Hand-over note, visit to a parts distributor

They push shelf carts and carry boxes between store and packing benches by hand. They want a self-driving robot that goes under a cart, holds it from below and takes it along. The same robot must also lift boxes off fixed stations. We expect to sell 200 a year.

What they told me:
- Load: 180 kg, either as a cart rolling on its own wheels or as a lifted box up to 500 mm tall.
- Carts stay as they are: 680 mm clear between the legs, flat lowest shelf 485 to 550 mm above the floor.
- Stations have the same clear width. Boxes (600 x 400) and small pallets (800 x 600) lie 510 mm above the floor on five lengthwise bars. The bars are 50 wide, 30 deep and 150 apart, the middle one on the centre line.
- Raising or lowering takes 10 s at most.
- Smooth concrete, 5 % ramps, 10 mm door sills. At least 0.9 m/s laden, braking distance under 0.7 m on the level.
- It must turn round on its own in a 1.3 m aisle.
- Robot and load share a goods lift rated 320 kg, with nobody inside, so the robot may weigh 130 kg.
- Dry indoor use, IP20. There are people everywhere, glass doors and overhanging benches. ISO 3691-4 applies.
- A ten-hour working day, charging itself in the pauses. 24 V on board. A service hand must be able to change the battery where the robot stands.
- With a dead battery, one person must be able to lower the load and push the robot away.

Price: they would sign at a figure that leaves us about 9,000 euros for parts and assembly.

---

The stations settle what touches the load. A flat lifting table cannot come up between the bars, so I use four upright blades, 15 thick, at 75 and 225 either side of the centre line, in the middle of the four gaps. The same blades can press against a cart's shelf from below. A rubber strip along each top edge gives them grip. They must start below 480, under the bars, and reach above 550. I set 464 lowered and 564 raised, a stroke of 100.

**A lift in 59 mm**

Castors of 125 put the floor plate at 180. The electronics bay above it brings the deck to 280, and the lift's own base plate to 285. The plate that carries the blades has its underside at 344 when lowered, so the lift has 59 mm to fold into.

Four screw columns could pass up through that plate, but they need four motors or a belt drive to keep them in step, which the cost aim does not like. A scissor fits, but its 540 mm arms then lie at 2 degrees. Pushed at the foot, it would need 1,900 N / tan 2° = 54 kN. So I lift it at its centre shaft. Two plates with a slot at 25 degrees slide forward on rails and raise rollers on the shaft by 50, and the blades rise by 100. Pusher and blades travel almost one to one. At the top the ratio is 1.05, so 180 kg plus 140 N of moving parts asks about 2.0 kN before friction. One bought 3,500 N actuator with a self-locking screw does it. At 15 mm/s the stroke takes 6.7 s.

With the load centred, each arm carries 480 N at its ends. If one side takes everything, it is 950 N. The arm is 8 thick and 48 deep around a 23 bush hole, so 950 x 270 / 2,730 mm³ = 94 MPa in S355. Two ground posts take the sideways force of a braking box, 180 x 1.2 = 216 N, so the scissor need only lift the load and keep it level. The slotted plates and roller tracks are alloy steel; hardening their flanks isn't in the model yet.

A cart must be held, not lifted, and the floor under it is uneven. The actuator's pin therefore has 25 mm of free travel in the pusher, and a gas spring of 650 to 830 N drives the pusher forward. With the pin in mid-slot the blades press with roughly 500 to 700 N and follow 12 mm each way. To brake the cart at 0.7 m/s² down a 5 % ramp the rubber needs 180 x (0.7 + 0.49) / 0.6 = 357 N of pressure. For a box, the pin pushes on the slot's front end and the lift is rigid. A position sensor tells the lift board where the pusher is. An empty cart lighter than the spring's push is treated as a box.

**Grip on the floor, empty and laden**

Two driven wheels and castors turn on the spot, which the aisle demands. A steered wheel would need room to swing. Six wheels on a rigid frame would unload the drive wheels in every dip. Drive wheels on plain springs fail too: the 550 N per wheel that I want laden is 1,100 N, and the empty robot weighs only 1,128 N, so its castors would barely touch.

So each drive wheel shares a rocker with a front castor, and their load rises with the payload. The pin lies 198 ahead of the wheel and 145 behind the castor's swivel. A coil spring adds 430 N at 90 behind the pin. Rolling forward, the castor touches the floor 107 ahead of the pin, so laden 550 x 198 balances about 530 x 107 + 430 x 90 + 80 x 170, the last for the rocker's own weight. Empty, a wheel keeps about 340 N. It can drop 12 and rise 21.

At 295 kg, a 5 % ramp takes 145 N and rolling about 58 N. Two gearmotors rated 12 N m give 2 x 12 / 0.0625 = 384 N, and twice that at peak. At 3,000 rpm through 18:1 the speed is 1.09 m/s. The wheel overhangs its two 6004 bearings, which sit 26 apart. The outer one carries 550 x 45.5 / 26 = 960 N, and 330 N sideways in a turn adds 330 x 62.5 / 26 = 790 N, still well within its rating.

**Structure and skin at 200 a year**

The chassis is mostly laser-cut and bent steel, 2.5 to 6 mm, welded in a jig. Castings would need patterns and machining for a shape that is mostly flat. The rockers are 10 mm plate. The blade carrier is 6 mm aluminium to save weight. With the load on the two inner blades, its end strips see about 60 MPa beside a post hole, of some 240 at yield.

The shell decides much of the tooling cost. I guess an injection mould of this size at 100,000 euros, or 500 euros a robot in the first year. So shell, skirts and end covers are vacuum-formed ABS with 3 mm walls, drafted and trimmed. That process cannot release the recessed corner lights, so these are small mouldings bonded in. The blades are routed from ABS plate.

**Seeing, power and cables**

One front scanner would leave the robot blind when it backs out from under a cart. Two 270-degree safety scanners at opposite corners see all round through a slot about 200 above the floor. Glass calls for ultrasonic sensors at both ends, and overhanging benches for a depth camera in the nose. A trip brakes the wheels, then opens two contactors in series. The control supply stays on, so the lift keeps count of its position.

The battery is 24 V, 40 Ah, in a drawer between the rear castors that pushes it onto its plug. Contacts under the nose meet the dock. A pull handle at the rear releases both wheel brakes by cable, and a hex key through the rear wall winds the lift down. All leads run inside. Those to the motors hang in free loops because the motors swing with the rockers. The lift's harness comes up through one grommet and stays on the fixed plate.

**Building it**

The chassis is welded and coated, then the rockers are jacked up against their springs and pinned. Electronics and battery follow. The lift is built on a bench, where the pusher's bars set the second rail parallel before it is screwed down. It goes on the deck with four M10 bolts and one harness, and comes off the same way once the shell is off. Shell and skirts go on last.

**Check against the note**

- 180 kg: met by the sums for actuator, arms and carrier. The whole lift is to be load-tested.
- 680 between legs: met. The scanner pods make the robot 645 wide, which leaves 17.5 a side, so docking must be accurate.
- Shelf 485 to 550: met, about 466 to 562 between the limit switches. Under the station bars 14 remain, and a box rises about 50 off them.
- 10 s: met, 6.7 s, or 8.3 s when the pin also crosses its slot.
- 0.9 m/s: met, 0.95 under the limit below, of the 1.09 that the drives can do. Astern I limit it to 0.3.
- 5 % ramp: driving met, 203 N of 384. Braking a cart downhill at 1.2 m/s² would need 304 / 0.6 = 507 N on its shelf, about the least the spring gives, and a cart that slips could run someone down. So the safety controller allows 0.95 m/s and the motor driver brakes at 0.7 m/s², which needs 180 x (0.7 + 0.49) / 0.6 = 357 N; that is to be tested. Both limits hold for the empty robot too, so no load has to be sensed.
- 10 mm sill: to be tested. A drive wheel needs 550 x 0.034 = 19 N m of its 24, and the front castors ask for a floor friction near 0.6, more than smooth concrete may give polyurethane; larger ones or a run-up must be worked out. So must the crossing of a cart's own wheels, whose size I have to ask for: the blades pull with only about 500 x 0.6 = 300 N.
- Braking under 0.7 m: 0.95² / 1.4 = 0.64 m by calculation, to be tested. At 1.2 m/s² a lifted load would need a friction of about 0.3, but a cart about 0.45, because its weight stays on its own wheels; at 0.7 both need less. A delay of 0.06 s before the wheels brake would use up the rest, and a safety scanner alone commonly takes longer. A limit of 0.9 m/s would leave 0.13 s, so the limit must come down to that, and the whole delay is to be tested.
- A tall box 100 or more ahead of centre makes the robot nod onto the rocker stops when it brakes at 1.2 m/s², by about 3.5 degrees. Braking at 0.7 m/s² prevents that only on the level: down a 5 % ramp, 0.7 + 0.49 = 1.19 m/s² tips it just as hard. That is the price of the grip, and it must be tested. So carrying a box up to 500 tall safely is missed for now. To keep it on, the robot must also dock with the box's middle behind its own; how far has to be worked out, as it takes weight off the drive wheels.
- 1.3 m aisle: met, the front pod sweeps a 1.13 m circle.
- 130 kg: 115 by estimate, to be weighed.
- IP20 and ISO 3691-4: to be tested. Each of the four walls has a stop button, because someone caught in front or on the right couldn't reach one on the left or rear.
- Glass doors: to be tested.
- Overhanging benches: to be tested ahead, missed for now behind. The one camera looks ahead, so nothing sees a bench that a tall box or a cart would hit in backing; a rear camera must be added, or backing with loads ruled out.
- Ten hours: to be tested. The battery holds 960 Wh, and electronics and lights take up to 83 W, which leaves only about 1 h of laden driving before the dock adds any. The dock isn't in the model yet; its current must follow from the buyer's driving hours and pauses, still to be asked.
- 24 V: met by battery, drives and actuator.
- Battery change on the spot: met, but the rear cover, four door screws and a strap come off first.
- Dead battery: both releases are provided; the pushing force is to be tested.
- 9,000 euros: not costed; quotes must settle it before release. One actuator, formed covers and cut plate serve it.

**Still open**

The model that follows lacks these, and they hold up its release:

- docking that sets boxes further back
- a lower speed limit
- a sure way over sills
- sight of benches behind
- a dock with enough current for the ten-hour day
- hardened flanks on the slotted plates and roller tracks

design.py (build123d, millimetres) builds the pieces and their assembly, and ends with product, the parts list, where each made piece names the folder of its shop programs. Its other words: bodies: what moves as one, the first standing still; joins: how the copies of a body hold; joints: a tree, each at 0 in the pose drawn; stops: copies that meet at the end of a range; loops: pins that close a linkage; couples: gears, screws, belts and cables; rolls: how it runs on the floor; springs: their two ends; cables: drawn only; order: each copy with the way it comes from, and how far; show: about six seconds of the product at work; along: threaded on before the wire is fixed; carries: the load of its use; yearly: how many are made in a year; spec: the ratings, loads, sizes and flows of such a product; drives: what moves each axis; tools: tool points with their payload; unit: two parts of one bought reducer or screw. Part 1 of 5:

FILE: design.py
"""Cart mover: a differential-drive base under a module whose four blades lift a box or press against a cart."""

import math
from functools import cache

from build123d import *


YEARLY = 200
PAYLOAD = 180
SIDES = (-1, 1)  # right, left
PITCH = {3: 0.5, 4: 0.7, 5: 0.8, 6: 1.0, 8: 1.25, 10: 1.5, 12: 1.75}
CLEAR = {3: 3.4, 4: 4.5, 5: 5.5, 6: 6.6, 8: 9.0, 10: 11.0, 12: 13.0}
CONE_HEAD = {3: 6.72, 5: 11.2, 8: 17.92}  # ISO 10642
STANDOFF_HOLE, CLINCH_HOLE = 4.2, 6.4  # self-clinching standoff M3 and nut M5

# Wheels
WHEEL_D, WHEEL_W = 125, 32
AXLE_Z = WHEEL_D / 2
DRIVE_X, TRACK = -38, 445
CASTOR_X, CASTOR_Y, CASTOR_H, TRAIL = 305, 203, 158, 38
CASTOR_STEM, CASTOR_HEX = 15, (22, 12)  # M12; the spanner's hexagon, across and high
CASTORS = [(e * CASTOR_X, s * CASTOR_Y) for e in (1, -1) for s in SIDES]

# Chassis
PLATE, DECK_T, WALL, TUNNEL_T = 4, 5, 3, 2.5
FRAME_X, FRAME_Y, FRAME_CORNER = 385, 246, 85
INNER_X = FRAME_X - PLATE
FLOOR_Z, DECK_TOP = 180, 280
FLOOR_TOP, DECK_Z = FLOOR_Z + PLATE, DECK_TOP - DECK_T
BULKHEAD_X = 100
TUNNEL_Y, TUNNEL_Z = 96, 52
MODULE_BOLTS = [(e * 330, s * 165) for e in SIDES for s in SIDES]  # M10 at 660 x 330
BOSS_D, BOSS_H, CASTOR_BOSS_D = 39, 12, 48
DOOR_T, DOOR_Y, DOOR_Z = 4, 114, (44, 182)
DOOR_SCREWS = [(s * 105, z) for s in SIDES for z in (75, 160)]
BULKHEAD_WINDOWS, SILL_Z, WINDOW_R = ((-220, -140), (-110, 110), (140, 220)), FLOOR_TOP + 20, 10
CHARGE_LEADS_X = 124
SMALL_BUSH, LARGE_BUSH, DOOR_BUSH = (13, 16, 19, 5), (17, 20, 23, 8), (5, 8, DOOR_T)  # bore, hole, flange if any, length; a USB-C or an M12 plug passes the hole
LEAD_IN = 0.5

# Rocker bogies and drives: each rocker shares the load on its pin between a front castor and a drive wheel
BOGIE_T, BOGIE_R, BOGIE_Y, BOGIE_TOP = 10, 12, 164, 134
BOGIE_SWING, HORN_X, HORN_W = (-3.5, 6), 20, 16  # the wheel drops 12 and rises 21, until the castor plate or the horn meets the floor plate
NECK_X, NECK_KNEE = (195, 265), (215, 108)  # the neck stays outside the circle that the castor sweeps
CASTOR_PLATE_T, CASTOR_PLATE_R, WELD_LAND, STEM_HOLE = 12, 22, 8, 28
PIVOT_X, PIVOT_Y, PIVOT_Z = 160, BOGIE_Y + BOGIE_T / 2, 75
PIVOT_D, PIVOT_BUSH_D, PIVOT_BOSS_D, PIVOT_BOSS_L = 16, 18, 32, 65
PIVOT_GAP, PIVOT_T, PIVOT_R, PIVOT_LEG = 68, 6, 8, 56
PIVOT_GRIP, PIVOT_THREAD, PIVOT_WASHER = PIVOT_GAP + 2 * PIVOT_T, (12, 18), (13, 24, 2.5)  # ISO 7379 shoulder screw 16 x 80; ISO 7089
SPRING_X, SPRING_Y, SPRING_Z, SPRING_PAD, SPRING_SEAT = 70, 210, 60, 56, (35, 8)
SPRING_WIRE, SPRING_D, SPRING_COILS, SPRING_FREE = 4.5, 45, 8, 175  # 7.9 N/mm, fitted with 430 N; a wheel bears 340 N empty and 550 N laden
SPRING_L = FLOOR_Z - SPRING_Z
MOTOR_Y, MOTOR_D, GEAR_RATIO, GEAR_PILOT = 131, 62, 18, (41.9, 3)
MOTOR_Z, BRAKE_Z, ENCODER_Z, ENCODER_TOP = 110, 216, 244, 255
LEVER_H, LEVER_R, LEVER_SWING = 9, 36, 35
BOWDEN_D, BOWDEN_R, BOWDEN_Z, HOLDER = 5, 25, 231, (36, 44, 33)  # a cable, its least bend and its height; its holder's back, front and side, from the motor's axis
PILOT_D, PILOT_L, HOUSING_D, HOUSING_L, HOUSING_PCD = 50, BOGIE_T - 1, 72, 53, 60  # the pilot ends short of the gearbox, so the screws clamp the arm
HOUSING_Y = BOGIE_Y + BOGIE_T - PILOT_L
AXLE_BEARING, BEARING_Y, SEAL = (20, 42, 12), (171, 197), (25, 35, 7)  # 6004; DIN 3760 lip seal
SHAFT_FIT, HOUSING_FIT = 0.01, 0.02  # bearing seats k6 and N7
AXLE_END, AXLE_END_D, FLANGE_Y, FLANGE_D, FLANGE_T = 128, 14, 220, 50, 8
KEY_Y, KEY_L, KEY_W, KEY_DEPTH = 146, 25, 5, 3  # DIN 6885 A 5 x 5 x 25
SPIGOT_D, WHEEL_WEB, WHEEL_PCD, RING_T = 24, 10, 36, 3
WHEEL_SEAT = FLANGE_Y + FLANGE_T

# Battery drawer and charging contacts
BATTERY, PAD, PAD_CORNER, PAD_SQUEEZED = (310, 165, 100), (40, 140, 5), 5, 3.5
BATTERY_X = PAD_SQUEEZED + BATTERY[0] / 2 - FRAME_X
BOX_T, BOX_Y, BOX_TOP = 3, 87, 150
BOX_FRONT = BATTERY_X + BATTERY[0] / 2 + BOX_T
BOX_Z = TUNNEL_Z + TUNNEL_T
BATTERY_TOP = BOX_Z + BOX_T + BATTERY[2]
RETAINER_X, RETAINER_L, RETAINER_Z, RETAINER_SCREW = -250, 50, BATTERY_TOP + PAD_SQUEEZED, (15, 132)
PLUG_X, PLUG_Z, PLUG_NOSE = -175, BATTERY_TOP + 8, (15, 30, 10)  # the drawer pushes the battery's socket onto this plug
PLUG_SCREWS = [(PLUG_X + 9, s * 18) for s in SIDES]
BATTERY_LEADS = [(PLUG_X + 29, 12), (PLUG_X + 29, -12), (PLUG_X + 13, 0)]  # plus, minus, data
BOX_HORN, DRAWER_STOP = (32, 92, FLOOR_Z - 1), (-345, 170)  # two horns hold the open drawer level, and meet two screws when the battery is clear of the shell
BOX_LOW, BOX_LIP = (-215, 105), 58  # from here on the sides are low, so that hands get hold of the battery
HANDLE_D, HANDLE_W, HANDLE_DROP, HANDLE_R, HANDLE_Z, HANDLE_PLATE = 8, 120, 60, 12, 128, (90, 40, 2)
HANDLE_AXIS, HANDLE_SCREWS = (13, 7), [(s * 35, z) for s in SIDES for z in (-14, -1)]
CHARGE_BLOCK, CHARGE_Z, CHARGE_SCREW_Y = (120, 18, 20), 53, 9
CONTACT, CONTACT_Y, CONTACT_SCREW_Y, CONTACT_LEAD_Z = (40, 16, 3), 38, 13, 58

# Base covers
SKIN, COVER_DRAFT, COVER_EDGE, COVER_CORNER, RIM_GAP = 3, 3, 8, 12, 1
LEDGE_Z, APRON_Z = (156, 190), 65
BAND_TOP, BAND_DEPTH, BAND_EDGE, BAND_BLEND, STRIP_Z = 238, 8, 5, 6, 207
SKIRT_Y, SKIRT_LEDGE, SKIRT_APRON, SKIRT_BAND, ARCH_R = 290, (-325, 382), (-160, 190), (-288, 351), 70
TAPE_SQUEEZE = 0.2  # the foam tape of the light strips takes up the scatter of a formed wall
SKIRT_SCREWS, BAND_SCREW_Z = (-200, 75, 330), 217  # a key reaches them under the shell's rim
STAY_X, STAY_OUT, STAY_FOOT, STAY_ROOT = 126, 22, (18, 10, 20), 30  # two stays hold the lower wall of each apron
HUB_RELIEF = (75, 9)  # between them its rim stands back from the wheel's screws
COVER_RIM, COVER_X, COVER_LEDGE, CHIN_Y, CHIN_ARCH = 398, 435, (-226, 181), 130, 14
COVER_BAND = (-199, -68)
COVER_BAND_TOP = 220  # the cover slides out under the shell's rim
COVER_STOP_Y = -207  # a standoff backs the cover's long end
POCKET, POCKET_Z, POCKET_DRAFT = (22, 32, 8), (99, 157), 5
SONAR_Y, SONAR_PITCH, SONAR_Z, SONAR_D = 142, 27, 173, 14
BUMPER_X, BUMPER_Y, BUMPER_R, BUMPER_EDGE = 437, (229, 292), 44, 6
COLLAR_H, COLLAR_R, COLLAR_BLEND = 32, 13, 4  # a bumper's collar closes the corner between the two bands
BUMPER_SCREW_Y, BUMPER_SCREW_Z, BUMPER_GRIP = 238, (166, 177), 26
NOSE_X, NOSE_Y, NOSE_Z, NOSE_STEP, NOSE_T = 426, 63, (193, 264), (404, 208), 2.5
NOSE_WINDOW, NOSE_WINDOW_AT = (12, 22), (47.5, 243)
NOSE_SCREWS, NOSE_BOSS_D = [(s * 40, 202) for s in SIDES], 10
CAMERA = (114, 26)  # one stereo camera, with an eye in each window
ANTENNAS = [(-150, 240), (-205, 240)]  # outside the steel, behind the shell

# Controls on the rear plate, under the shell's notch
ISOLATOR_Z, ISOLATOR_SCREW_Y = 242, 27
BREAKER_AT, BREAKER_SCREW, BREAKER_TERMINAL, BREAKER_DEPTH = (57, 240), 20, 13, 46
PUSH_BUTTONS, PUSH_BUTTON_D, PUSH_BUTTON_L = {"power": (-52, 256), "reset": (-52, 231)}, 16, 16
ROCKER_AT, ROCKER = (-55, 205), (19, 12.7, 17)
FUSE_Z, FUSE_WINDOW = 202, (76, 20)
BRAKE_HANDLE_AT, BRAKE_HANDLE_BODY, BRAKE_HANDLE_SCREW, BRAKE_PULL = (90, 232), (20, 70), 19, 22

# Laser scanners
SCANNER = (394, 237)
SCANNER_W, SCANNER_BACK, SCANNER_Z = 102, -55, (160, 222, 292, 316)
SCANNER_SCREWS, SCANNER_SCREW_Z, SCANNER_LEAD_Z = (-38, -8), 240, 250
BRACKET_Z, BRACKET_SCREWS = (226, 274), [(s * 30, z) for s in SIDES for z in (236, 264)]
DIAGONAL = (INNER_X + FRAME_Y - FRAME_CORNER - sum(SCANNER)) / math.sqrt(2)

# Shell
SHELL_X, SHELL_Y, SHELL_R, SHELL_Z, SHELL_TOP = 433, 283, 68, 224, 462
SHELL_DRAFT, SHELL_EDGE = 1.5, 10
TRIM_R = 4  # the router rounds the sharp tips of the openings
POD_W, POD_FRONT, POD_R, POD_TOP, POD_BLEND = 160, 62, 36, 336, 5
SLANT = 43
PANEL_X, PANEL_TOP, PANEL_T, PANEL_LAP = (-317, 318), 374, 1.5, 8
SCOOP_Z, SCOOP_X, SCOOP_Y, SCOOP_DEPTH, BEZEL_RIM = (380, 408), 237, 160, 10, 4
GUIDE_T, GUIDE_W, GUIDE_ENDS = 6, 6, (250, 173)
GUIDE_FOOT, LAMP, LAMP_X = 8, (5, 2), 264  # an LED strip lies behind the whole guide, between its two feet; its lead leaves here
GUIDE_Z = SCOOP_Z[1] - GUIDE_T - 1
NOTCH_Y, NOTCH_TOP, REAR_NOTCH = (100, 74), 268, 30  # the rear one is wider on the brake handle's side
RIM_T, RIM_R, RIM_FOOT, RIM_SCREW, EAR_W, EAR_TIP = 3, 4, 30, 18, 36, 9  # brackets and rails tie the walls to ears of the module base
SHELL_BRACKET, SHELL_BRACKET_X, SHELL_BRACKET_Y = (50, 88), 320, 112
SIDE_RAIL, SIDE_RAIL_SCREW_X = (506, 20, 57), 235
STOP_BUTTON_Z = 350  # one in each of the four walls, through a bracket
STOP_BUTTON_D, STOP_STROKE, STOP_CONTACTS = 22.5, 5, (40, 30, 24)  # IEC 60947-5-1 panel hole
CRANK_HOLE = 10  # a hex key lowers the lift through the rear wall
STIFFENER, STIFFENER_FLANGE, STIFFENER_R, WIPER = (800, 96, 3), (376, 22), 4, (800, 16, 3)

# Blades
BLADE_L, BLADE_T, BLADE_H, BLADE_R, BLADE_EDGE = 820, 15, 112, 14, 3
BLADE_PITCH, BLADE_TOP, SLOT_GAP = 150, 562, 2
BLADES = [BLADE_PITCH * k for k in (-1.5, -0.5, 0.5, 1.5)]
BLADE_SCREWS = (-340, -115, 115, 340)
GRIP, GRIP_GROOVE, GROOVE_R, SOFT_CORNER = (760, 8, 8), 6, 20, 2  # rubber, 2 proud
POST_X, POST_Y, POST_D = 232, 115, 16  # two posts carry each strip of the shell between the blades
POSTS = [(e * POST_X, y) for e in SIDES for y in (-POST_Y, POST_Y - BLADE_PITCH, POST_Y)]

# Lift
LIFT, STROKE, FLOAT = 100, 100, 25  # the actuator's pin has this much free travel in the pusher, and a gas spring presses the blades up
BASE_X, BASE_Y, BASE_CORNER, BASE_FLANGE, BASE_FLANGE_X, BASE_WINDOW = 385, 235, 90, 34, 205, (-110, 26, -85, 85)
BASE_TOP = DECK_TOP + DECK_T
CARRIER_X, CARRIER_Y, CARRIER_T = 370, 240, 6
CARRIER_TOP = BLADE_TOP - BLADE_H
CARRIER_Z = CARRIER_TOP - CARRIER_T
BLOCK_T, BLOCK_AXIS, BLOCK_GAP = 12, 20, 3
PIVOT_BLOCK_SCREW, TRACK_BLOCK_SCREW, TRACK_BLOCK_L = 25, 32, 84
ARM_L, ARM_T, ARM_END_R, ARM_MID_R, TIE_AT = 540, 8, 16, 24, 200
INNER_ARM_Y, OUTER_ARM_Y = 165, 175
PIN_D, PIN_BUSH_D, SHAFT_D, SHAFT_BUSH_D, BUSH_FLANGE = 12, 14, 20, 23, 1.5
TRACK_ROLLER, CAM_ROLLER, ROLLER_PLAY = (12, 28, 8), (20, 35, 14), 0.2  # 6001; RNA2202
ROLLER_COLLAR = 5
LOW_Z, HIGH_Z = BASE_TOP + BLOCK_AXIS, CARRIER_Z - BLOCK_AXIS
ARM_UP = math.degrees(math.asin((HIGH_Z - LOW_Z) / ARM_L))
ARM_DOWN = math.degrees(math.asin((HIGH_Z - LOW_Z - LIFT) / ARM_L))
FIXED_X = -ARM_L / 2
FREE_X, FREE_X_DOWN = (FIXED_X + ARM_L * math.cos(math.radians(a)) for a in (ARM_UP, ARM_DOWN))
TRACK_X = (FREE_X + FREE_X_DOWN) / 2
CROSSING = ((FIXED_X + FREE_X) / 2, (LOW_Z + HIGH_Z) / 2)
CAM_LOW = ((FIXED_X + FREE_X_DOWN) / 2 + STROKE, CROSSING[1] - LIFT / 2)
CAM_Y, CAM_T, CAM_X, CAM_FOOT, CAM_RIM = 146, 12, (-50, 165), BASE_TOP + 3, 33
RAIL_Y, RAIL_X, RAIL_L, RAIL_PITCH, RAIL_H = 125, 0, 380, 60, 24  # size 15 profile rail, low carriages
RAIL_HOLES = [RAIL_PITCH * (k - 3) for k in range(7)]
RAIL_W, RAIL_DOWEL, RAIL_DOWEL_X = 15, (4, 8, 3.98), 150  # ISO 2338 and its seat; the right rail lies against two of them
CARRIAGE_SCREW_Y = 13
BAR_W, BAR_T, BAR_X, BAR_SCREW_X = 40, 12, (-30, 145), 11
CLEVIS_X, CLEVIS_SLOT, CLEVIS_W, CLEVIS_THROAT = 13, PIN_D + 0.5, 28, 42  # the slot is wide, so that the rails alone guide the pusher
TONGUE, TONGUE_ROOT = 18, 75
DOWEL_D, DOWEL_L, DOWEL_TIGHT, DOWEL_FREE = 6, 24, 5.98, 6.02  # ISO 2338; reamed seats in the bar and the cam plate
BAR_Z = BASE_TOP + RAIL_H
PUSH_Z = BAR_Z + BAR_T / 2
ACTUATOR_FEET = [(x, s * 18) for x in (-335, -180) for s in SIDES]
GAS_X, GAS_Y, GAS_EYE, GAS_POST_D = (-335, BAR_X[0]), -55, (8, 10), 25  # ISO 7379 shoulder screws 8 x 10 in both eyes
GAS_ROD, GAS_TUBE = 8, (19, 165)  # 650 to 830 N, of which 140 carry the empty lift
SENSOR, SENSOR_SCREW_X = (121, 21, 16), 55  # it reads the head of a screw under the front bar, 2 above it
STOP_Y, STOP_W, STOP_FOOT, STOP_H, STOP_SCREW, BUFFER = -82, 36, 40, 42, (-26, 9), (16, 6)
SWITCH_Y, SWITCH_SCREW_X, SWITCH_LEAD = -42, 16, 1.5  # a bar's edge trips its switch this far before the buffer
HARNESS, HARNESS_D = (240, 30), 40
GUIDES, GUIDE_POST_D, GUIDE_POST_TOP = [(330, -115), (-330, 115)], 20, CARRIER_TOP + 2  # two posts take the carrier's side load
GUIDE_BLOCK, GUIDE_BORE, GUIDE_SCREW_X = (60, 36, 15), 20.25, 22
COUPLERS, COUPLER_H = [*((e * 290, s * 224) for s in (1, -1) for e in (1, -1)), (-372, 98)], 28  # the shell's leads: four lamps, stop buttons

# Boards and electrical units: centre, size, and half the distance between the two screws
BOARD_T, BOARD_INSET, BOARD_STANDOFF = 1.6, 5, 10
LIFT_BOARD, LIFT_BOARD_AT = (90, 130), (325, 0)
LIGHT_BOARD, LIGHT_BOARD_AT = (100, 70), (195, 40)
LIFT_PLUGS = {"supply": (-34, 44), "actuator": (-34, 19.5), "logic": (-14, 58), "data": (-37, 0), "feedback": (-37, -16), "low switch": (-37, -31),
              "high switch": (-37, -45), "height": (-14, -58), "lamp 1": (20, 58), "lamp 2": (5, 58), "lamp 3": (20, -58), "lamp 4": (5, -58)}
ACTUATOR_PLUG_PEGS, ACTUATOR_PLUG_PEG_D = [(s * 6.17, -3.18) for s in (1, -1)], 3  # the pegs of a two-pole Molex Mega-Fit header
LIGHT_PLUGS = {"supply": (-43, 0), "rear strip": (-43, 16), "data": (-43, -16), "left strip": (-24, 28), "right strip": (-24, -28), "front strip": (43, -14), "speaker": (43, 12)}
CAGE, CAGE_AT, CAGE_T, CAGE_FLANGE = (170, 84, 44), (225, 40), 1.5, 14
UNITS = {
    "Charge diode": ((-235, 0), (60, 36, 24), (37, 0)),
    "Distribution block": ((-345, 0), (70, 80, 30), (0, 47)),
    "Converter": ((-205, 170), (130, 64, 36), (72, 0)),
    "Motor driver": ((20, 0), (100, 140, 28), (57, 0)),
    "Inertial sensor": ((-70, 0), (26, 36, 14), (0, 25)),
    "Computer": ((205, -115), (125, 160, 48), (70, 0)),
    "Safety controller": ((200, 155), (110, 84, 46), (62, 0)),
    "Router": ((315, -73), (60, 84, 25), (0, 49)),
    "Speaker": ((280, 40), (50, 50, 22), (0, 32)),
}
CONTACTORS, CONTACTOR_SCREW = [(-235, -165), (-155, -165)], 29
EAR_T = 4

UP = (Align.CENTER, Align.CENTER, Align.MIN)
CUT = Mode.SUBTRACT


# ---------------------------------------------------------------- features

def tan(degrees):
    return math.tan(math.radians(degrees))


def level(z):
    return Plane.XY.offset(z)


def facing(point, way, x_dir=None):
    """The place at a point whose z axis is the given way."""
    return Plane(origin=point, x_dir=x_dir, z_dir=way).location


def circle_of(pcd, count=4, start=45):
    return [(pcd / 2 * math.cos(a), pcd / 2 * math.sin(a)) for a in (math.radians(start + 360 * k / count) for k in range(count))]


def corners(size, inset):
    return [(e * (size[0] / 2 - inset), s * (size[1] / 2 - inset)) for e in SIDES for s in SIDES]


def shifted(points, by):
    return [(x + by[0], y + by[1]) for x, y in points]


def outline(points, radius=0):
    """A polygon with rounded corners; a point's third number is its own radius."""
    turn = sum(a[0] * b[1] - a[1] * b[0] for a, b in zip(points, [*points[1:], points[0]]))
    with BuildSketch(mode=Mode.PRIVATE) as sketch:
        Polygon(*[p[:2] for p in (points if turn > 0 else points[::-1])], align=None)
        for x, y, *own in points:
            if r := (own or [radius])[0]:
                fillet(sketch.vertices().sort_by_distance((x, y, 0))[0], r)
    return sketch.sketch


def window(x0, x1, y0, y1, radius=0):
    return outline([(x0, y0), (x1, y0), (x1, y1), (x0, y1)], radius)


def slot(length, width, at=(0, 0), angle=0):
    with BuildSketch(mode=Mode.PRIVATE) as sketch:
        with Locations(at):
            SlotOverall(length, width, rotation=angle)
    return sketch.sketch


def folded(points, t, radius):
    """The section of a sheet of thickness t, folded along a middle line with an inside radius."""
    line = [Vector(p) for p in points]
    ways = [(b - a).normalized() for a, b in zip(line, line[1:])]
    faces = []
    for side in SIDES:
        faces.append([])
        for p, a, b in zip(line, [ways[0], *ways], [*ways, ways[-1]]):
            q = p + Vector(0, 0, side * t / 2).cross(a + b) / (1 + a.dot(b))
            turn = side * a.cross(b).Z
            faces[-1].append((q.X, q.Y, 0 if abs(turn) < 1e-6 else radius if turn > 0 else radius + t))
    return outline(faces[0] + faces[1][::-1])


def pad(plane, sketch, amount, mode=Mode.ADD):
    """Extrudes a sketch from a plane."""
    extrude(plane * sketch, amount, dir=plane.z_dir, mode=mode)


def brick(xs, ys, zs, radius=0, mode=Mode.ADD):
    pad(level(zs[0]), window(*xs, *ys, radius), zs[1] - zs[0], mode)


def pegs(plane, points, d, length, mode=Mode.ADD):
    """Cylinders that rise from a plane, or sink into it if the length is negative."""
    with Locations(plane.offset(min(length, 0))), Locations(*points):
        Cylinder(d / 2, abs(length), align=UP, mode=mode)


def holes(plane, points, d, depth):
    pegs(plane, points, d, -depth, CUT)


def blind(plane, points, d, depth):
    """Holes that end in the drill's point."""
    holes(plane, points, d, depth)
    with Locations(plane.offset(-depth)), Locations(*points):
        Cone(d / 2, 0, d / 2 / tan(59), rotation=(180, 0, 0), align=UP, mode=CUT)


def tapped(plane, points, d, depth):
    """Blind threads, with the tap drill three pitches deeper."""
    holes(plane, points, d, depth)
    blind(plane, points, d - PITCH[d], depth + 3 * PITCH[d])


def countersunk(plane, points, d, depth):
    with Locations(plane), Locations(*points):
        CounterSinkHole(CLEAR[d] / 2, CONE_HEAD[d] / 2, depth, 90)


def led_in(plane, points, d, depth):
    """Through holes with a chamfer at both mouths."""
    holes(plane, points, d, depth)
    for mouth, turn in ((plane, 180), (plane.offset(-depth), 0)):
        with Locations(mouth), Locations(*points):
            Cone(d / 2 + LEAD_IN, d / 2, LEAD_IN, rotation=(turn, 0, 0), align=UP, mode=CUT)


def turned(profile, mode=Mode.ADD):
    """Revolves a half section (radius, z) about Z."""
    revolve(Plane.XZ * outline(profile), Axis.Z, mode=mode)


def sleeve(bore, d, length, z=0, edge=0):
    """A ring's half section, with chamfered outer edges."""
    rim = [(d / 2 - edge, z), (d / 2, z + edge), (d / 2, z + length - edge), (d / 2 - edge, z + length)]
    return [(bore / 2, z), *(rim if edge else rim[1:3]), (bore / 2, z + length)]


def bush_section(bore, d, length, edge=LEAD_IN):
    """A turned bush's half section, with all four edges chamfered."""
    return [(bore / 2, edge), (bore / 2 + edge, 0), *sleeve(bore, d, length, 0, edge)[1:-1], (bore / 2 + edge, length), (bore / 2, length - edge)]


# ---------------------------------------------------------------- shell and blades

POD = Location(SCANNER, 45)
HALF_TURN = Rot(0, 0, 180)
ENDS = (Location(), HALF_TURN)  # front and rear, or right and left


def lean(z):
    """How far the shell's wall stands in from its rim at a height."""
    return (z - SHELL_Z) * tan(SHELL_DRAFT)


def shell_plan(inset):
    return window(inset - SHELL_X, SHELL_X - inset, inset - SHELL_Y, SHELL_Y - inset, SHELL_R - inset)


@cache
def shell_body(wall=0, past=0):
    """The shell as a solid, a wall's thickness inside its skin, running on past the rim."""
    z = SHELL_Z - past
    inset = wall + lean(z)
    with BuildPart() as pod:
        extrude(level(z) * POD * window(inset - 90, POD_FRONT - inset, inset - POD_W / 2, POD_W / 2 - inset, POD_R - inset), POD_TOP - wall - z, taper=SHELL_DRAFT)
        fillet(pod.edges().group_by(Axis.Z)[-1], SHELL_EDGE - wall)
    with BuildPart() as body:
        extrude(level(z) * shell_plan(inset), SHELL_TOP - wall - z, taper=SHELL_DRAFT)
        fillet(body.edges().group_by(Axis.Z)[-1], SHELL_EDGE - wall)
        hood = body.part
        add([pod.part, HALF_TURN * pod.part])
        roots = [e for e in new_edges(hood, pod.part, HALF_TURN * pod.part, combined=body.part) if (e @ 0.5).Z > z + 1]
        fillet(roots, POD_BLEND + wall)
    return body.part


def panel_opening(lap=0, foot=SHELL_Z - 10):
    """The side opening in x and z: upright at the scanner pod, slanted at the other end."""
    top, reach, back = PANEL_TOP + lap, PANEL_X[1] + lap / math.cos(math.radians(SLANT)), PANEL_X[0] - lap / 2
    slant = [(reach - (z - SHELL_Z) * tan(SLANT), z) for z in (foot, top)]
    under_light = [(-SCOOP_X, top), (-SCOOP_X - 15, PANEL_TOP + 1.5), (back, PANEL_TOP + 1.5)] if lap else [(back, top)]
    return outline([(back, foot, 0), (*slant[0], 0), slant[1], *under_light], TRIM_R)


def scoop_opening(tip, end, grow=0, rise=0):
    """One leg of a corner light's opening, from its slanted tip to beyond the corner."""
    low, high = SCOOP_Z[0] - grow, SCOOP_Z[1] + rise
    slant = [(tip - grow / math.cos(math.radians(SLANT)) + (SCOOP_Z[1] - z) * tan(SLANT), z) for z in (high, low)]
    return outline([*slant, (end, low, 0), (end, high, 0)], TRIM_R + grow)


@cache
def scoop_room(grow=0, rise=0):
    """What the opening at the front left corner takes out of the wall."""
    with BuildPart() as room:
        pad(Plane.XZ, scoop_opening(SCOOP_X, SHELL_X + 10, grow, rise), -SHELL_Y - 10)
        pad(Plane.YZ, scoop_opening(SCOOP_Y, SHELL_Y + 10, grow, rise), SHELL_X + 10, Mode.INTERSECT)
    return room.part


def notch(wider=0):
    foot = NOTCH_Y[0] + (NOTCH_Y[0] - NOTCH_Y[1]) * 10 / (NOTCH_TOP - SHELL_Z)
    return outline([(-foot, SHELL_Z - 10, 0), (foot + wider, SHELL_Z - 10, 0), (NOTCH_Y[1] + wider, NOTCH_TOP), (-NOTCH_Y[1], NOTCH_TOP)], TRIM_R)


def blade_slot(y):
    return window(-BLADE_L / 2 - SLOT_GAP, BLADE_L / 2 + SLOT_GAP, y - BLADE_T / 2 - SLOT_GAP, y + BLADE_T / 2 + SLOT_GAP, TRIM_R)


@cache
def make_shell():
    with BuildPart() as shell:
        add(shell_body())
        add(shell_body(SKIN, 10), mode=CUT)
        for y in BLADES:
            pad(level(SHELL_TOP), blade_slot(y), -2 * SKIN, CUT)
        for room in (scoop_room(), scoop_room().mirror(Plane.XZ)):
            add([room, HALF_TURN * room], mode=CUT)
        for half, wider in zip(ENDS, (0, REAR_NOTCH)):
            pad(Plane(half * Plane.XZ.offset(SHELL_Y - 12).location), panel_opening(), 14, CUT)
            pad(Plane(half * Plane.YZ.offset(SHELL_X - 12).location), notch(wider), 14, CUT)  # the rear one bares the controls
        holes(level(SHELL_TOP), POSTS, CLEAR[4], SKIN)
        for half in ENDS:
            pegs(Plane(half * Plane.YZ.offset(-SHELL_X).location), [(SHELL_BRACKET_Y, STOP_BUTTON_Z)], STOP_BUTTON_D, 12, CUT)
            pegs(Plane(half * Plane.XZ.offset(-SHELL_Y).location), [(-SHELL_BRACKET_X, STOP_BUTTON_Z)], STOP_BUTTON_D, 12, CUT)
        pegs(Plane.YZ.offset(-SHELL_X), [(0, PUSH_Z)], CRANK_HOLE, 12, CUT)
    return shell.part


@cache
def make_side_panel():
    with BuildPart() as panel:
        pad(level(-PANEL_T), Pos(0, -SHELL_Z) * panel_opening(PANEL_LAP, SHELL_Z), PANEL_T)
    return panel.part


# Places on the inside of the wall, with x along it and y inward
SIDE_FOOT, END_FOOT = (Rot(0, 0, turn) * Pos(0, lean(BASE_TOP) + SKIN - half) for turn, half in ((0, SHELL_Y), (90, SHELL_X)))
SHELL_BRACKETS = [end * foot * Pos(x, 0) for end in ENDS for foot, x in ((SIDE_FOOT, SHELL_BRACKET_X), (END_FOOT, -SHELL_BRACKET_Y), (END_FOOT, SHELL_BRACKET_Y))]
SIDE_RAILS = [end * SIDE_FOOT * Pos(0, PANEL_T) for end in ENDS]
EARS = SHELL_BRACKETS + [rail * Pos(e * SIDE_RAIL_SCREW_X, 0) for rail in SIDE_RAILS for e in SIDES]
RIM_SCREWS = [tuple((ear * Pos(0, RIM_SCREW)).position)[:2] for ear in EARS]


def rim_angle(length, reach, top):
    """An angle whose foot lies on the module base; its leg leans with the wall, and runs up or down."""
    leg = [(z * tan(SHELL_DRAFT) + RIM_T / 2, z) for z in (RIM_T / 2, top)]
    pad(Plane.YZ.offset(-length / 2), folded([(reach, RIM_T / 2), *leg], RIM_T, RIM_R), length)


@cache
def make_shell_bracket():
    """It stiffens the wall, and backs a stop button where there is one."""
    (width, height), z = SHELL_BRACKET, STOP_BUTTON_Z - BASE_TOP
    with BuildPart() as bracket:
        rim_angle(width, RIM_FOOT, height)
        holes(level(RIM_T), [(0, RIM_SCREW)], CLINCH_HOLE, RIM_T)
        holes(Plane(origin=(0, z * tan(SHELL_DRAFT) - 1, z), z_dir=(0, -1, tan(SHELL_DRAFT))), [(0, 0)], STOP_BUTTON_D, RIM_T + 2)
    return bracket.part


@cache
def make_side_rail():
    """It stiffens the foot of a side panel; between its two tongues it passes the flange of the module base."""
    (length, reach, depth), inner = SIDE_RAIL, SIDE_RAIL_SCREW_X - EAR_W / 2
    with BuildPart() as rail:
        rim_angle(length, RIM_FOOT, -depth)
        brick((-inner, inner), (reach, 2 * RIM_FOOT), (0, RIM_T), 6, CUT)
        holes(level(RIM_T), [(e * SIDE_RAIL_SCREW_X, RIM_SCREW) for e in SIDES], CLINCH_HOLE, RIM_T)
    return rail.part


def shell_layer(*steps):
    """A loft through the shell's plan, at (height, depth under the skin)."""
    return loft([level(z) * shell_plan(depth + lean(z)) for z, depth in steps], ruled=True, mode=Mode.PRIVATE)


BEZEL_Z = (SCOOP_Z[0] - BEZEL_RIM, SCOOP_Z[1] + 2)
LAMP_HOLE = (LAMP_X, SHELL_Y - lean(GUIDE_Z) - SCOOP_DEPTH + 1, GUIDE_Z + GUIDE_T / 2), GUIDE_T - 2


@cache
def bezel_back():
    """All that lies behind the shell's wall at a bezel, less its scoop, which is open upward."""
    low, high = BEZEL_Z[0] - 2, BEZEL_Z[1] + 2
    scoop = scoop_room(0.3, 30) - shell_layer((low, SKIN - 1), (SCOOP_Z[0] - 2, SKIN - 1), (GUIDE_Z - 1, SCOOP_DEPTH), (high, SCOOP_DEPTH))
    return shell_layer((low, SKIN + 0.1), (BEZEL_Z[1], SKIN + 0.1)) - scoop


@cache
def make_left_bezel(drilled=True):
    """The scoop of a corner light, with a rim that is bonded behind the wall."""
    # the scoop would lock the shell in its forming tool, so it is a moulding of its own
    low, high, wall = BEZEL_Z[0] - 4, BEZEL_Z[1] + 2, 2.2
    with BuildPart() as bezel:
        add(bezel_back() & scoop_room(BEZEL_RIM, 30))
        add(shell_layer((low, SKIN + wall), (SCOOP_Z[0], SKIN + wall), (GUIDE_Z - 2, SCOOP_DEPTH + wall - 0.2), (high, SCOOP_DEPTH + wall - 0.2)), mode=CUT)
        if drilled:
            holes(Plane(origin=LAMP_HOLE[0], z_dir=(0, 1, 0)), [(0, 0)], LAMP_HOLE[1], 4)
    return bezel.part


@cache
def make_right_bezel():
    with BuildPart() as bezel:
        add(make_left_bezel().mirror(Plane.XZ))
    return bezel.part


def corner_band(near, far, short=0):
    """A strip round the corner, between two distances from the scoop's back, and short of the guide's ends."""
    back = SCOOP_DEPTH + lean(GUIDE_Z) - 0.05
    return (shell_plan(back - far) - shell_plan(back - near)) & window(GUIDE_ENDS[0] + short, SHELL_X, GUIDE_ENDS[1] + short, SHELL_Y)


@cache
def make_light_guide():
    with BuildPart() as guide:
        with BuildSketch():
            add(corner_band(0, GUIDE_W))
            add(corner_band(-1, LAMP[1] + 0.2, GUIDE_FOOT), mode=CUT)
        extrude(amount=GUIDE_T)
    return guide.part


@cache
def make_top_stiffener():
    """A channel between the posts, whose flanges dip into a window of the raised carrier."""
    (length, width, t), (run, depth) = STIFFENER, STIFFENER_FLANGE
    y, flat = (width - t) / 2, width / 2 - t - STIFFENER_R
    with BuildPart() as strip:
        with BuildSketch():
            RectangleRounded(length, width, 8)
            add([window(-run / 2 - 4, run / 2 + 4, s * flat, s * width) for s in SIDES], mode=CUT)
        extrude(amount=t)
        pad(Plane.YZ.offset(-run / 2), folded([(-y, t - depth), (-y, t / 2), (y, t / 2), (y, t - depth)], t, STIFFENER_R), run)
        holes(level(t), [(e * POST_X, POST_Y - BLADE_PITCH) for e in SIDES], CLEAR[4], t)
    return strip.part


@cache
def make_wiper():
    with BuildPart() as wiper:
        with BuildSketch():
            RectangleRounded(*WIPER[:2], SOFT_CORNER)
        extrude(amount=WIPER[2])
    return wiper.part


def blade_outline():
    return outline([(-BLADE_L / 2, 0, 0), (BLADE_L / 2, 0, 0), (BLADE_L / 2, BLADE_H), (-BLADE_L / 2, BLADE_H)], BLADE_R)


@cache
def make_blade():
    with BuildPart() as blade:
        pad(level(-BLADE_T / 2), blade_outline(), BLADE_T)
        rims = [e for face in blade.faces().filter_by(Plane.XY) for e in face.edges() if e.center().Y > 1]
        fillet(rims, BLADE_EDGE)
        pad(level(-GRIP[1] / 2), slot(GRIP[0] + 2 * GROOVE_R, 2 * GROOVE_R, (0, BLADE_H - GRIP_GROOVE + GROOVE_R)), GRIP[1], CUT)
        tapped(Plane.XZ, [(x, 0) for x in BLADE_SCREWS], 5, 16)
    return blade.part


@cache
def make_grip_strip():
    with BuildPart() as strip:
        with BuildSketch():
            RectangleRounded(*GRIP[:2], SOFT_CORNER)
        extrude(amount=GRIP[2])
    return strip.part


# ---------------------------------------------------------------- base covers

def raised(shape, depth, edge, wall, past):
    """A drafted rise of a formed cover, whose face has the given outline; with a wall, the room under it."""
    with BuildPart(mode=Mode.PRIVATE) as rise:
        with BuildSketch(level(-past)):
            add(shape)
            offset(amount=(depth + past) * tan(COVER_DRAFT) - wall)
        extrude(amount=depth + past - wall, taper=COVER_DRAFT)
        fillet(rise.edges().group_by(Axis.Z)[-1], edge - wall)
    return rise.part


def tee(ledge, apron, arch):
    """A ledge with an apron under it, between two wheel arches."""
    low, high = LEDGE_Z
    return outline([(ledge[0], high), (ledge[0], low), (apron[0], low, arch), (apron[0], APRON_Z), (apron[1], APRON_Z),
                    (apron[1], low, arch), (ledge[1], low), (ledge[1], high)], COVER_CORNER)


def banded(ledge, ends, top, wall, past):
    """A cover with the band that stands on its ledge, blended into it."""
    rise = raised(window(*ends, LEDGE_Z[0] + 12, top, COVER_EDGE), BAND_DEPTH, BAND_EDGE, wall, past)
    with BuildPart(mode=Mode.PRIVATE) as cover:
        add([ledge, rise])
        fillet([e for e in new_edges(ledge, rise, combined=cover.part) if (e @ 0.5).Z > 0.5 - past], BAND_BLEND + wall)
    return cover.part


@cache
def skirt_body(wall=0, past=0):
    ledge = raised(tee(SKIRT_LEDGE, SKIRT_APRON, ARCH_R), SKIRT_Y - FRAME_Y, COVER_EDGE, wall, past)
    return banded(ledge, SKIRT_BAND, BAND_TOP, wall, past)


STAY_Z = APRON_Z - (SKIRT_Y - FRAME_Y - STAY_OUT) * tan(COVER_DRAFT) + SKIN
STAYS = [Pos(e * STAY_X, -FRAME_Y - STAY_OUT, STAY_Z) * Rot(-COVER_DRAFT, 0, 0) for e in SIDES]
SKIRT = Plane.XZ.offset(FRAME_Y).location


def hub_relief():
    half, depth = HUB_RELIEF
    return window(-half, half, -12, depth, 6)


@cache
def make_side_skirt():
    with BuildPart() as skirt:
        add(skirt_body(0, -RIM_GAP))  # its rim stands clear of the frame
        add(skirt_body(SKIN, 5), mode=CUT)
        holes(level(BAND_DEPTH), [(x, BAND_SCREW_Z) for x in SKIRT_SCREWS], CLEAR[4], SKIN)
        pad(Plane.XZ.offset(-APRON_Z - 2 * SKIN), hub_relief(), 4 * SKIN, CUT)
        for stay in STAYS:
            holes(Plane(SKIRT.inverse() * stay).offset(1), [(0, 0)], CLEAR[4], SKIN + 2)
    return skirt.part


@cache
def make_skirt_stay():
    """A gusset under the floor plate, whose foot lies on the drafted wall of the apron."""
    (heel, toe, width), t = STAY_FOOT, PLATE
    root = [Vector(STAY_OUT + 2 + y, FLOOR_Z - STAY_Z).rotate(Axis.Z, COVER_DRAFT) for y in (STAY_ROOT, 0)]
    with BuildPart() as stay:
        pad(Plane.XZ.offset(-width / 2), folded([(toe, t / 2), (t / 2 - heel, t / 2), (t / 2 - heel, 5 * t)], t, t), width)
        pad(Plane.YZ.offset(-heel), outline([(-width / 2, 5 * t), (width / 2, 5 * t), *((p.X, p.Y) for p in root)]), t)
        holes(level(t), [(0, 0)], 4, t)
    return stay.part


@cache
def end_cover_body(wall=0, past=0):
    depth = COVER_X - COVER_RIM
    floor, wider = depth - wall - POCKET[2], wall * tan(45 - POCKET_DRAFT / 2)
    with BuildPart() as body:
        add(raised(tee(COVER_LEDGE, (-CHIN_Y, CHIN_Y), CHIN_ARCH), depth, COVER_EDGE, wall, past))
        with BuildSketch(level(depth - wall)):
            with Locations([(0, z) for z in POCKET_Z]):
                SlotOverall(POCKET[1] + 2 * wider, POCKET[0] + 2 * wider, rotation=90)
        extrude(amount=-POCKET[2], taper=POCKET_DRAFT, mode=CUT)
        fillet([e for e in body.edges() if abs(e.center().Z - floor) < 0.01 and abs(e.center().X) < POCKET[0]], 2 + wall)
        fillet([e for wire in body.faces().sort_by(Axis.Z)[-1].inner_wires() for e in wire.edges()], SKIN + 1 - wall)
    return banded(body.part, COVER_BAND, COVER_BAND_TOP, wall, past)


@cache
def make_end_cover():
    depth = COVER_X - COVER_RIM
    with BuildPart() as cover:
        add(end_cover_body())
        add(end_cover_body(SKIN, 5), mode=CUT)
        holes(level(depth), [(s * SONAR_Y + e * SONAR_PITCH / 2, SONAR_Z) for s in SIDES for e in SIDES], SONAR_D + 1, SKIN)
        holes(level(depth - POCKET[2]), [(0, z) for z in POCKET_Z], CLEAR[4], SKIN)
    return cover.part


@cache
def make_skirt_block():
    with BuildPart() as block:
        with BuildSketch():
            Circle(7)
            Circle(2.5, mode=CUT)
        extrude(amount=BAND_DEPTH - SKIN)
    return block.part


BUMPER_HOLES = [(BUMPER_Y[0] - BUMPER_SCREW_Y, z - LEDGE_Z[0]) for z in BUMPER_SCREW_Z]


def bumper_outline():
    return outline([(0, 0), (0, BUMPER_Y[0] - BUMPER_Y[1]), (BUMPER_X - FRAME_X, BUMPER_Y[0] - BUMPER_Y[1], BUMPER_R), (BUMPER_X - FRAME_X, 0)])


def collar_outline():
    x, y = COVER_RIM + BAND_DEPTH - FRAME_X, BUMPER_Y[0] - FRAME_Y - BAND_DEPTH
    return outline([(0, 0), (0, y), (x, y, COLLAR_R), (x, 0)])


@cache
def make_corner_bumper():
    length, height = BUMPER_X - FRAME_X, LEDGE_Z[1] - LEDGE_Z[0]
    with BuildPart() as bumper:
        pad(Plane.XY, bumper_outline(), height)
        fillet([e for face in bumper.faces().filter_by(Plane.XY) for e in face.edges() if e.center().X > 1 and e.center().Y < -1], BUMPER_EDGE)
        pad(level(height), collar_outline(), COLLAR_H)
        fillet([e for e in bumper.edges(Select.LAST) if e.center().X > 1 and e.center().Y < -1 and abs(e.center().Z - height) < 0.01], COLLAR_BLEND)
        holes(Plane.YZ.offset(length), BUMPER_HOLES, CLEAR[4], length)
        holes(Plane.YZ.offset(length), BUMPER_HOLES, 9, length - BUMPER_GRIP)
    return bumper.part


def nose_body(wall=0, past=0):
    """The nose under the shell's notch; its foot stands back from the scanners' plane."""
    with BuildPart() as body:
        add(raised(window(-NOSE_Y, NOSE_Y, NOSE_STEP[1], NOSE_Z[1], 6), NOSE_X - FRAME_X, 4, wall, past))
        add(raised(window(8 - NOSE_Y, NOSE_Y - 8, NOSE_Z[0], NOSE_Z[1] - 10, 6), NOSE_STEP[0] - FRAME_X, 4, wall, past))
    return body.part


@cache
def make_camera_housing():
    depth, foot = NOSE_X - FRAME_X, NOSE_STEP[0] - FRAME_X
    with BuildPart() as housing:
        add(nose_body())
        add(nose_body(NOSE_T, 2), mode=CUT)
        with Locations(NOSE_SCREWS):
            Cone(NOSE_BOSS_D / 2, NOSE_BOSS_D / 2 + 0.3, foot - 1, align=UP)
            Cone(2.3, 2, foot - NOSE_T - 1, align=UP, mode=CUT)
        pegs(Plane.XY, NOSE_SCREWS, 5, 8.5, CUT)  # for heat-set inserts M4
        with BuildSketch(level(depth)):
            with Locations([(s * NOSE_WINDOW_AT[0], NOSE_WINDOW_AT[1]) for s in SIDES]):
                SlotOverall(NOSE_WINDOW[1], NOSE_WINDOW[0], rotation=90)
        extrude(amount=-NOSE_T, mode=CUT)
    return housing.part


# ---------------------------------------------------------------- chassis

def chassis_plan(x=INNER_X, y=FRAME_Y, corner=FRAME_CORNER, radius=0):
    """A rectangle less its two scanner corners."""
    half = [(x, -y), (x, y - corner), (x - corner, y)]
    return outline([*half, *((-a, -b) for a, b in half)], radius)


def unit_screws(name):
    (x, y), _, (dx, dy) = UNITS[name]
    return [(x + s * dx, y + s * dy) for s in SIDES]


SPRINGS = [(SPRING_X, s * SPRING_Y) for s in SIDES]
CONTACTOR_SCREWS = [(x, y + s * CONTACTOR_SCREW) for x, y in CONTACTORS for s in SIDES]
UNIT_SCREWS = [*(p for name in UNITS for p in unit_screws(name)), *CONTACTOR_SCREWS]
CAGE_HOLES = [(e * (CAGE[0] / 2 - 20), s * (CAGE[1] + CAGE_FLANGE + 1) / 2) for e in SIDES for s in SIDES]
LIGHT_BOARD_POSTS = shifted(corners(LIGHT_BOARD, BOARD_INSET), LIGHT_BOARD_AT)
LIFT_BOARD_POSTS = shifted(corners(LIFT_BOARD, BOARD_INSET), LIFT_BOARD_AT)
SONAR_LEAD, STRIP_HOLE = (360, SONAR_Y - 15, SONAR_Z - 3), (COVER_BAND[1] - 24, BAND_TOP + 14)
SONAR_RISERS = [(e * SONAR_LEAD[0], s * SONAR_LEAD[1]) for e in SIDES for s in SIDES]
END_LEADS = [*((s * SONAR_LEAD[1], SONAR_LEAD[2]) for s in SIDES), STRIP_HOLE]
CAMERA_LEAD, CAMERA_SCREWS = (0, NOSE_WINDOW_AT[1]), [(s * NOSE_WINDOW_AT[0], NOSE_WINDOW_AT[1]) for s in SIDES]
BREAKER_SCREWS = shifted([(0, e * BREAKER_SCREW) for e in SIDES], BREAKER_AT)
BRAKE_HANDLE_SCREWS = shifted([(0, e * BRAKE_HANDLE_SCREW) for e in SIDES], BRAKE_HANDLE_AT)
CONTACT_LEADS = [(s * CONTACT_Y, CONTACT_LEAD_Z) for s in SIDES]

@cache
def make_floor_plate():
    with BuildPart() as plate:
        with BuildSketch():
            add(chassis_plan())
            with Locations([(DRIVE_X, s * (MOTOR_Y + 6)) for s in SIDES]):
                RectangleRounded(MOTOR_D + 36, MOTOR_D + 16, 12, mode=CUT)
        extrude(amount=PLATE)
        top = level(PLATE)
        holes(top, CASTORS, STEM_HOLE, PLATE)
        holes(top, [(CHARGE_LEADS_X, 0)], LARGE_BUSH[1], PLATE)
        holes(top, SONAR_RISERS + BATTERY_LEADS, SMALL_BUSH[1], PLATE)
        holes(top, PLUG_SCREWS, CLEAR[4], PLATE)
        holes(top, UNIT_SCREWS + SPRINGS + shifted(CAGE_HOLES, CAGE_AT), 4, PLATE)
        holes(top, LIGHT_BOARD_POSTS, STANDOFF_HOLE, PLATE)
    return plate.part


@cache
def make_deck_plate():
    strip, side = 12, 205
    bay = [(BULKHEAD_X + strip, side), (308, side), (308, 135), (352, 135)]
    end_bay = outline([*bay, *((x, -y) for x, y in reversed(bay))], 10)
    with BuildPart() as plate:
        with BuildSketch():
            add(chassis_plan())
            RectangleRounded(2 * (BULKHEAD_X - strip), 2 * MOTOR_Y + MOTOR_D + 12, 10, mode=CUT)
            add([end_bay, HALF_TURN * end_bay], mode=CUT)
        extrude(amount=DECK_T)
        holes(level(DECK_T), MODULE_BOLTS, CLEAR[12], DECK_T)
    return plate.part


@cache
def make_side_wall():
    y, run = FRAME_Y - PLATE / 2, FRAME_CORNER - PLATE / 2
    knee = FRAME_CORNER - INNER_X + PLATE / 2 * tan(22.5)
    corner = Plane(HALF_TURN * POD * Plane.YZ.offset(DIAGONAL).location)
    with BuildPart() as wall:
        pad(level(FLOOR_TOP), folded([(INNER_X, -y), (knee, -y), (knee - run + 1, run - 1 - y)], PLATE, PLATE), DECK_Z - FLOOR_TOP)
        for a, b in zip(SKIRT_SCREWS, SKIRT_SCREWS[1:]):
            pad(Plane.XZ.offset(FRAME_Y), window(a + 25, b - 25, FLOOR_TOP + 16, DECK_Z - 14, 10), -PLATE, CUT)
        holes(Plane.XZ.offset(FRAME_Y), [(x, BAND_SCREW_Z) for x in SKIRT_SCREWS], 4, PLATE)
        holes(corner, BRACKET_SCREWS, 4, PLATE)
        holes(corner, [(0, SCANNER_LEAD_Z)], LARGE_BUSH[1], PLATE)
    return wall.part


def end_plate():
    """What the front and the rear plate share, seen from outside."""
    side, leg, mouth = FRAME_Y - FRAME_CORNER - 5, DOOR_Y + 2, TUNNEL_Y - TUNNEL_T - 0.5
    low, ear, foot = LEDGE_Z[0], COVER_LEDGE[1] - 5, TUNNEL_Z - 2
    pad(Plane.XY, outline([(-FRAME_Y, low), (-leg, low, 8), (-leg, foot, 4), (-mouth, foot), (-mouth, FLOOR_Z, 2), (mouth, FLOOR_Z, 2),
                           (mouth, foot), (leg, foot, 4), (leg, low, 8), (ear, low, 4), (ear, FLOOR_TOP + 2, 4), (side, FLOOR_TOP + 2, 4),
                           (side, DECK_TOP), (-FRAME_Y, DECK_TOP)]), PLATE)
    face = level(PLATE)
    holes(face, DOOR_SCREWS + [(-BUMPER_SCREW_Y, z) for z in BUMPER_SCREW_Z] + [(y, SONAR_Z) for y in (-SONAR_Y, SONAR_Y, COVER_STOP_Y)], 4, PLATE)
    holes(face, END_LEADS, SMALL_BUSH[1], PLATE)


@cache
def make_front_plate():
    with BuildPart() as plate:
        end_plate()
        holes(level(PLATE), CAMERA_SCREWS + NOSE_SCREWS, CLEAR[4], PLATE)
        holes(level(PLATE), [CAMERA_LEAD], SMALL_BUSH[1], PLATE)
        holes(level(PLATE), ANTENNAS, CLEAR[8], PLATE)
    return plate.part


@cache
def make_rear_plate():
    face = level(PLATE)
    with BuildPart() as plate:
        end_plate()
        holes(face, [(0, ISOLATOR_Z)], 38, PLATE)
        holes(face, [BRAKE_HANDLE_AT], BRAKE_HANDLE_BODY[0] + 0.5, PLATE)
        holes(face, [(s * ISOLATOR_SCREW_Y, ISOLATOR_Z) for s in SIDES] + BRAKE_HANDLE_SCREWS, 4, PLATE)
        holes(face, [BREAKER_AT, *PUSH_BUTTONS.values()], PUSH_BUTTON_D + 0.3, PLATE)
        holes(face, BREAKER_SCREWS, CLEAR[4], PLATE)
        with BuildSketch():
            with Locations((0, FUSE_Z)):
                RectangleRounded(*FUSE_WINDOW, 2)
            with Locations(ROCKER_AT):
                Rectangle(ROCKER[0] + 0.2, ROCKER[1] + 0.2)
        extrude(amount=PLATE, mode=CUT)
    return plate.part


@cache
def make_bulkhead():
    half = FRAME_Y - PLATE
    with BuildPart() as bulkhead:
        with BuildSketch():
            add(window(-half, half, FLOOR_TOP, DECK_Z))
            add([window(a, b, SILL_Z, DECK_Z - 10, WINDOW_R) for a, b in BULKHEAD_WINDOWS], mode=CUT)
        extrude(amount=WALL)
    return bulkhead.part


@cache
def make_battery_tunnel():
    y, z = TUNNEL_Y - TUNNEL_T / 2, TUNNEL_Z + TUNNEL_T / 2
    with BuildPart() as tunnel:
        pad(Plane.YZ.offset(-INNER_X), folded([(-y, FLOOR_Z), (-y, z), (y, z), (y, FLOOR_Z)], TUNNEL_T, TUNNEL_T), 2 * INNER_X)
        pad(level(TUNNEL_Z), window(-20, 280, -60, 60, 20), TUNNEL_T, CUT)
        holes(Plane.XZ.offset(TUNNEL_Y), [DRAWER_STOP], 5, 2 * TUNNEL_Y)
    return tunnel.part


@cache
def make_deck_boss():
    with BuildPart() as boss:
        turned(bush_section(10, BOSS_D, BOSS_H))
    return boss.part


@cache
def make_castor_boss():
    with BuildPart() as boss:
        turned(bush_section(12, CASTOR_BOSS_D, FLOOR_Z - CASTOR_H))
    return boss.part


@cache
def make_scanner_bracket():
    y, back = (SCANNER_W + WALL) / 2, DIAGONAL + WALL / 2
    with BuildPart() as bracket:
        pad(level(BRACKET_Z[0]), folded([(4, -y), (back, -y), (back, y), (4, y)], WALL, WALL), BRACKET_Z[1] - BRACKET_Z[0])
        pad(Plane.XZ.offset(-SCANNER_W), outline([(-44, BRACKET_Z[1]), (4, SCANNER_SCREW_Z + 12), (4, BRACKET_Z[1])]), 2 * SCANNER_W, CUT)
        holes(Plane.XZ.offset(SCANNER_W), [(x, SCANNER_SCREW_Z) for x in SCANNER_SCREWS], CLEAR[5], 2 * SCANNER_W)
        holes(Plane.YZ.offset(DIAGONAL + WALL), BRACKET_SCREWS, CLEAR[4], WALL)
        holes(Plane.YZ.offset(DIAGONAL + WALL), [(0, SCANNER_LEAD_Z)], LARGE_BUSH[1] + 1, WALL)
    return bracket.part


@cache
def make_board_cage():
    length, width, height = CAGE
    y, foot, t = (width - CAGE_T) / 2, width / 2 + CAGE_FLANGE, CAGE_T / 2
    with BuildPart() as cage:
        pad(Plane.YZ.offset(-length / 2), folded([(-foot, t), (-y, t), (-y, height - t), (y, height - t), (y, t), (foot, t)], CAGE_T, CAGE_T), length)
        with BuildSketch(level(height)):
            with GridLocations(12, 12, 13, 5):
                Circle(3.5)
        extrude(amount=-CAGE_T, mode=CUT)
        holes(level(CAGE_T), CAGE_HOLES, CLEAR[4], CAGE_T)
    return cage.part


# ---------------------------------------------------------------- bogies and drives

def horn_top(x, swing):
    """The height of a horn whose corner at x meets the floor plate at the end of the swing."""
    return PIVOT_Z + (FLOOR_Z - PIVOT_Z + (x - PIVOT_X) * math.sin(math.radians(swing))) / math.cos(math.radians(swing))
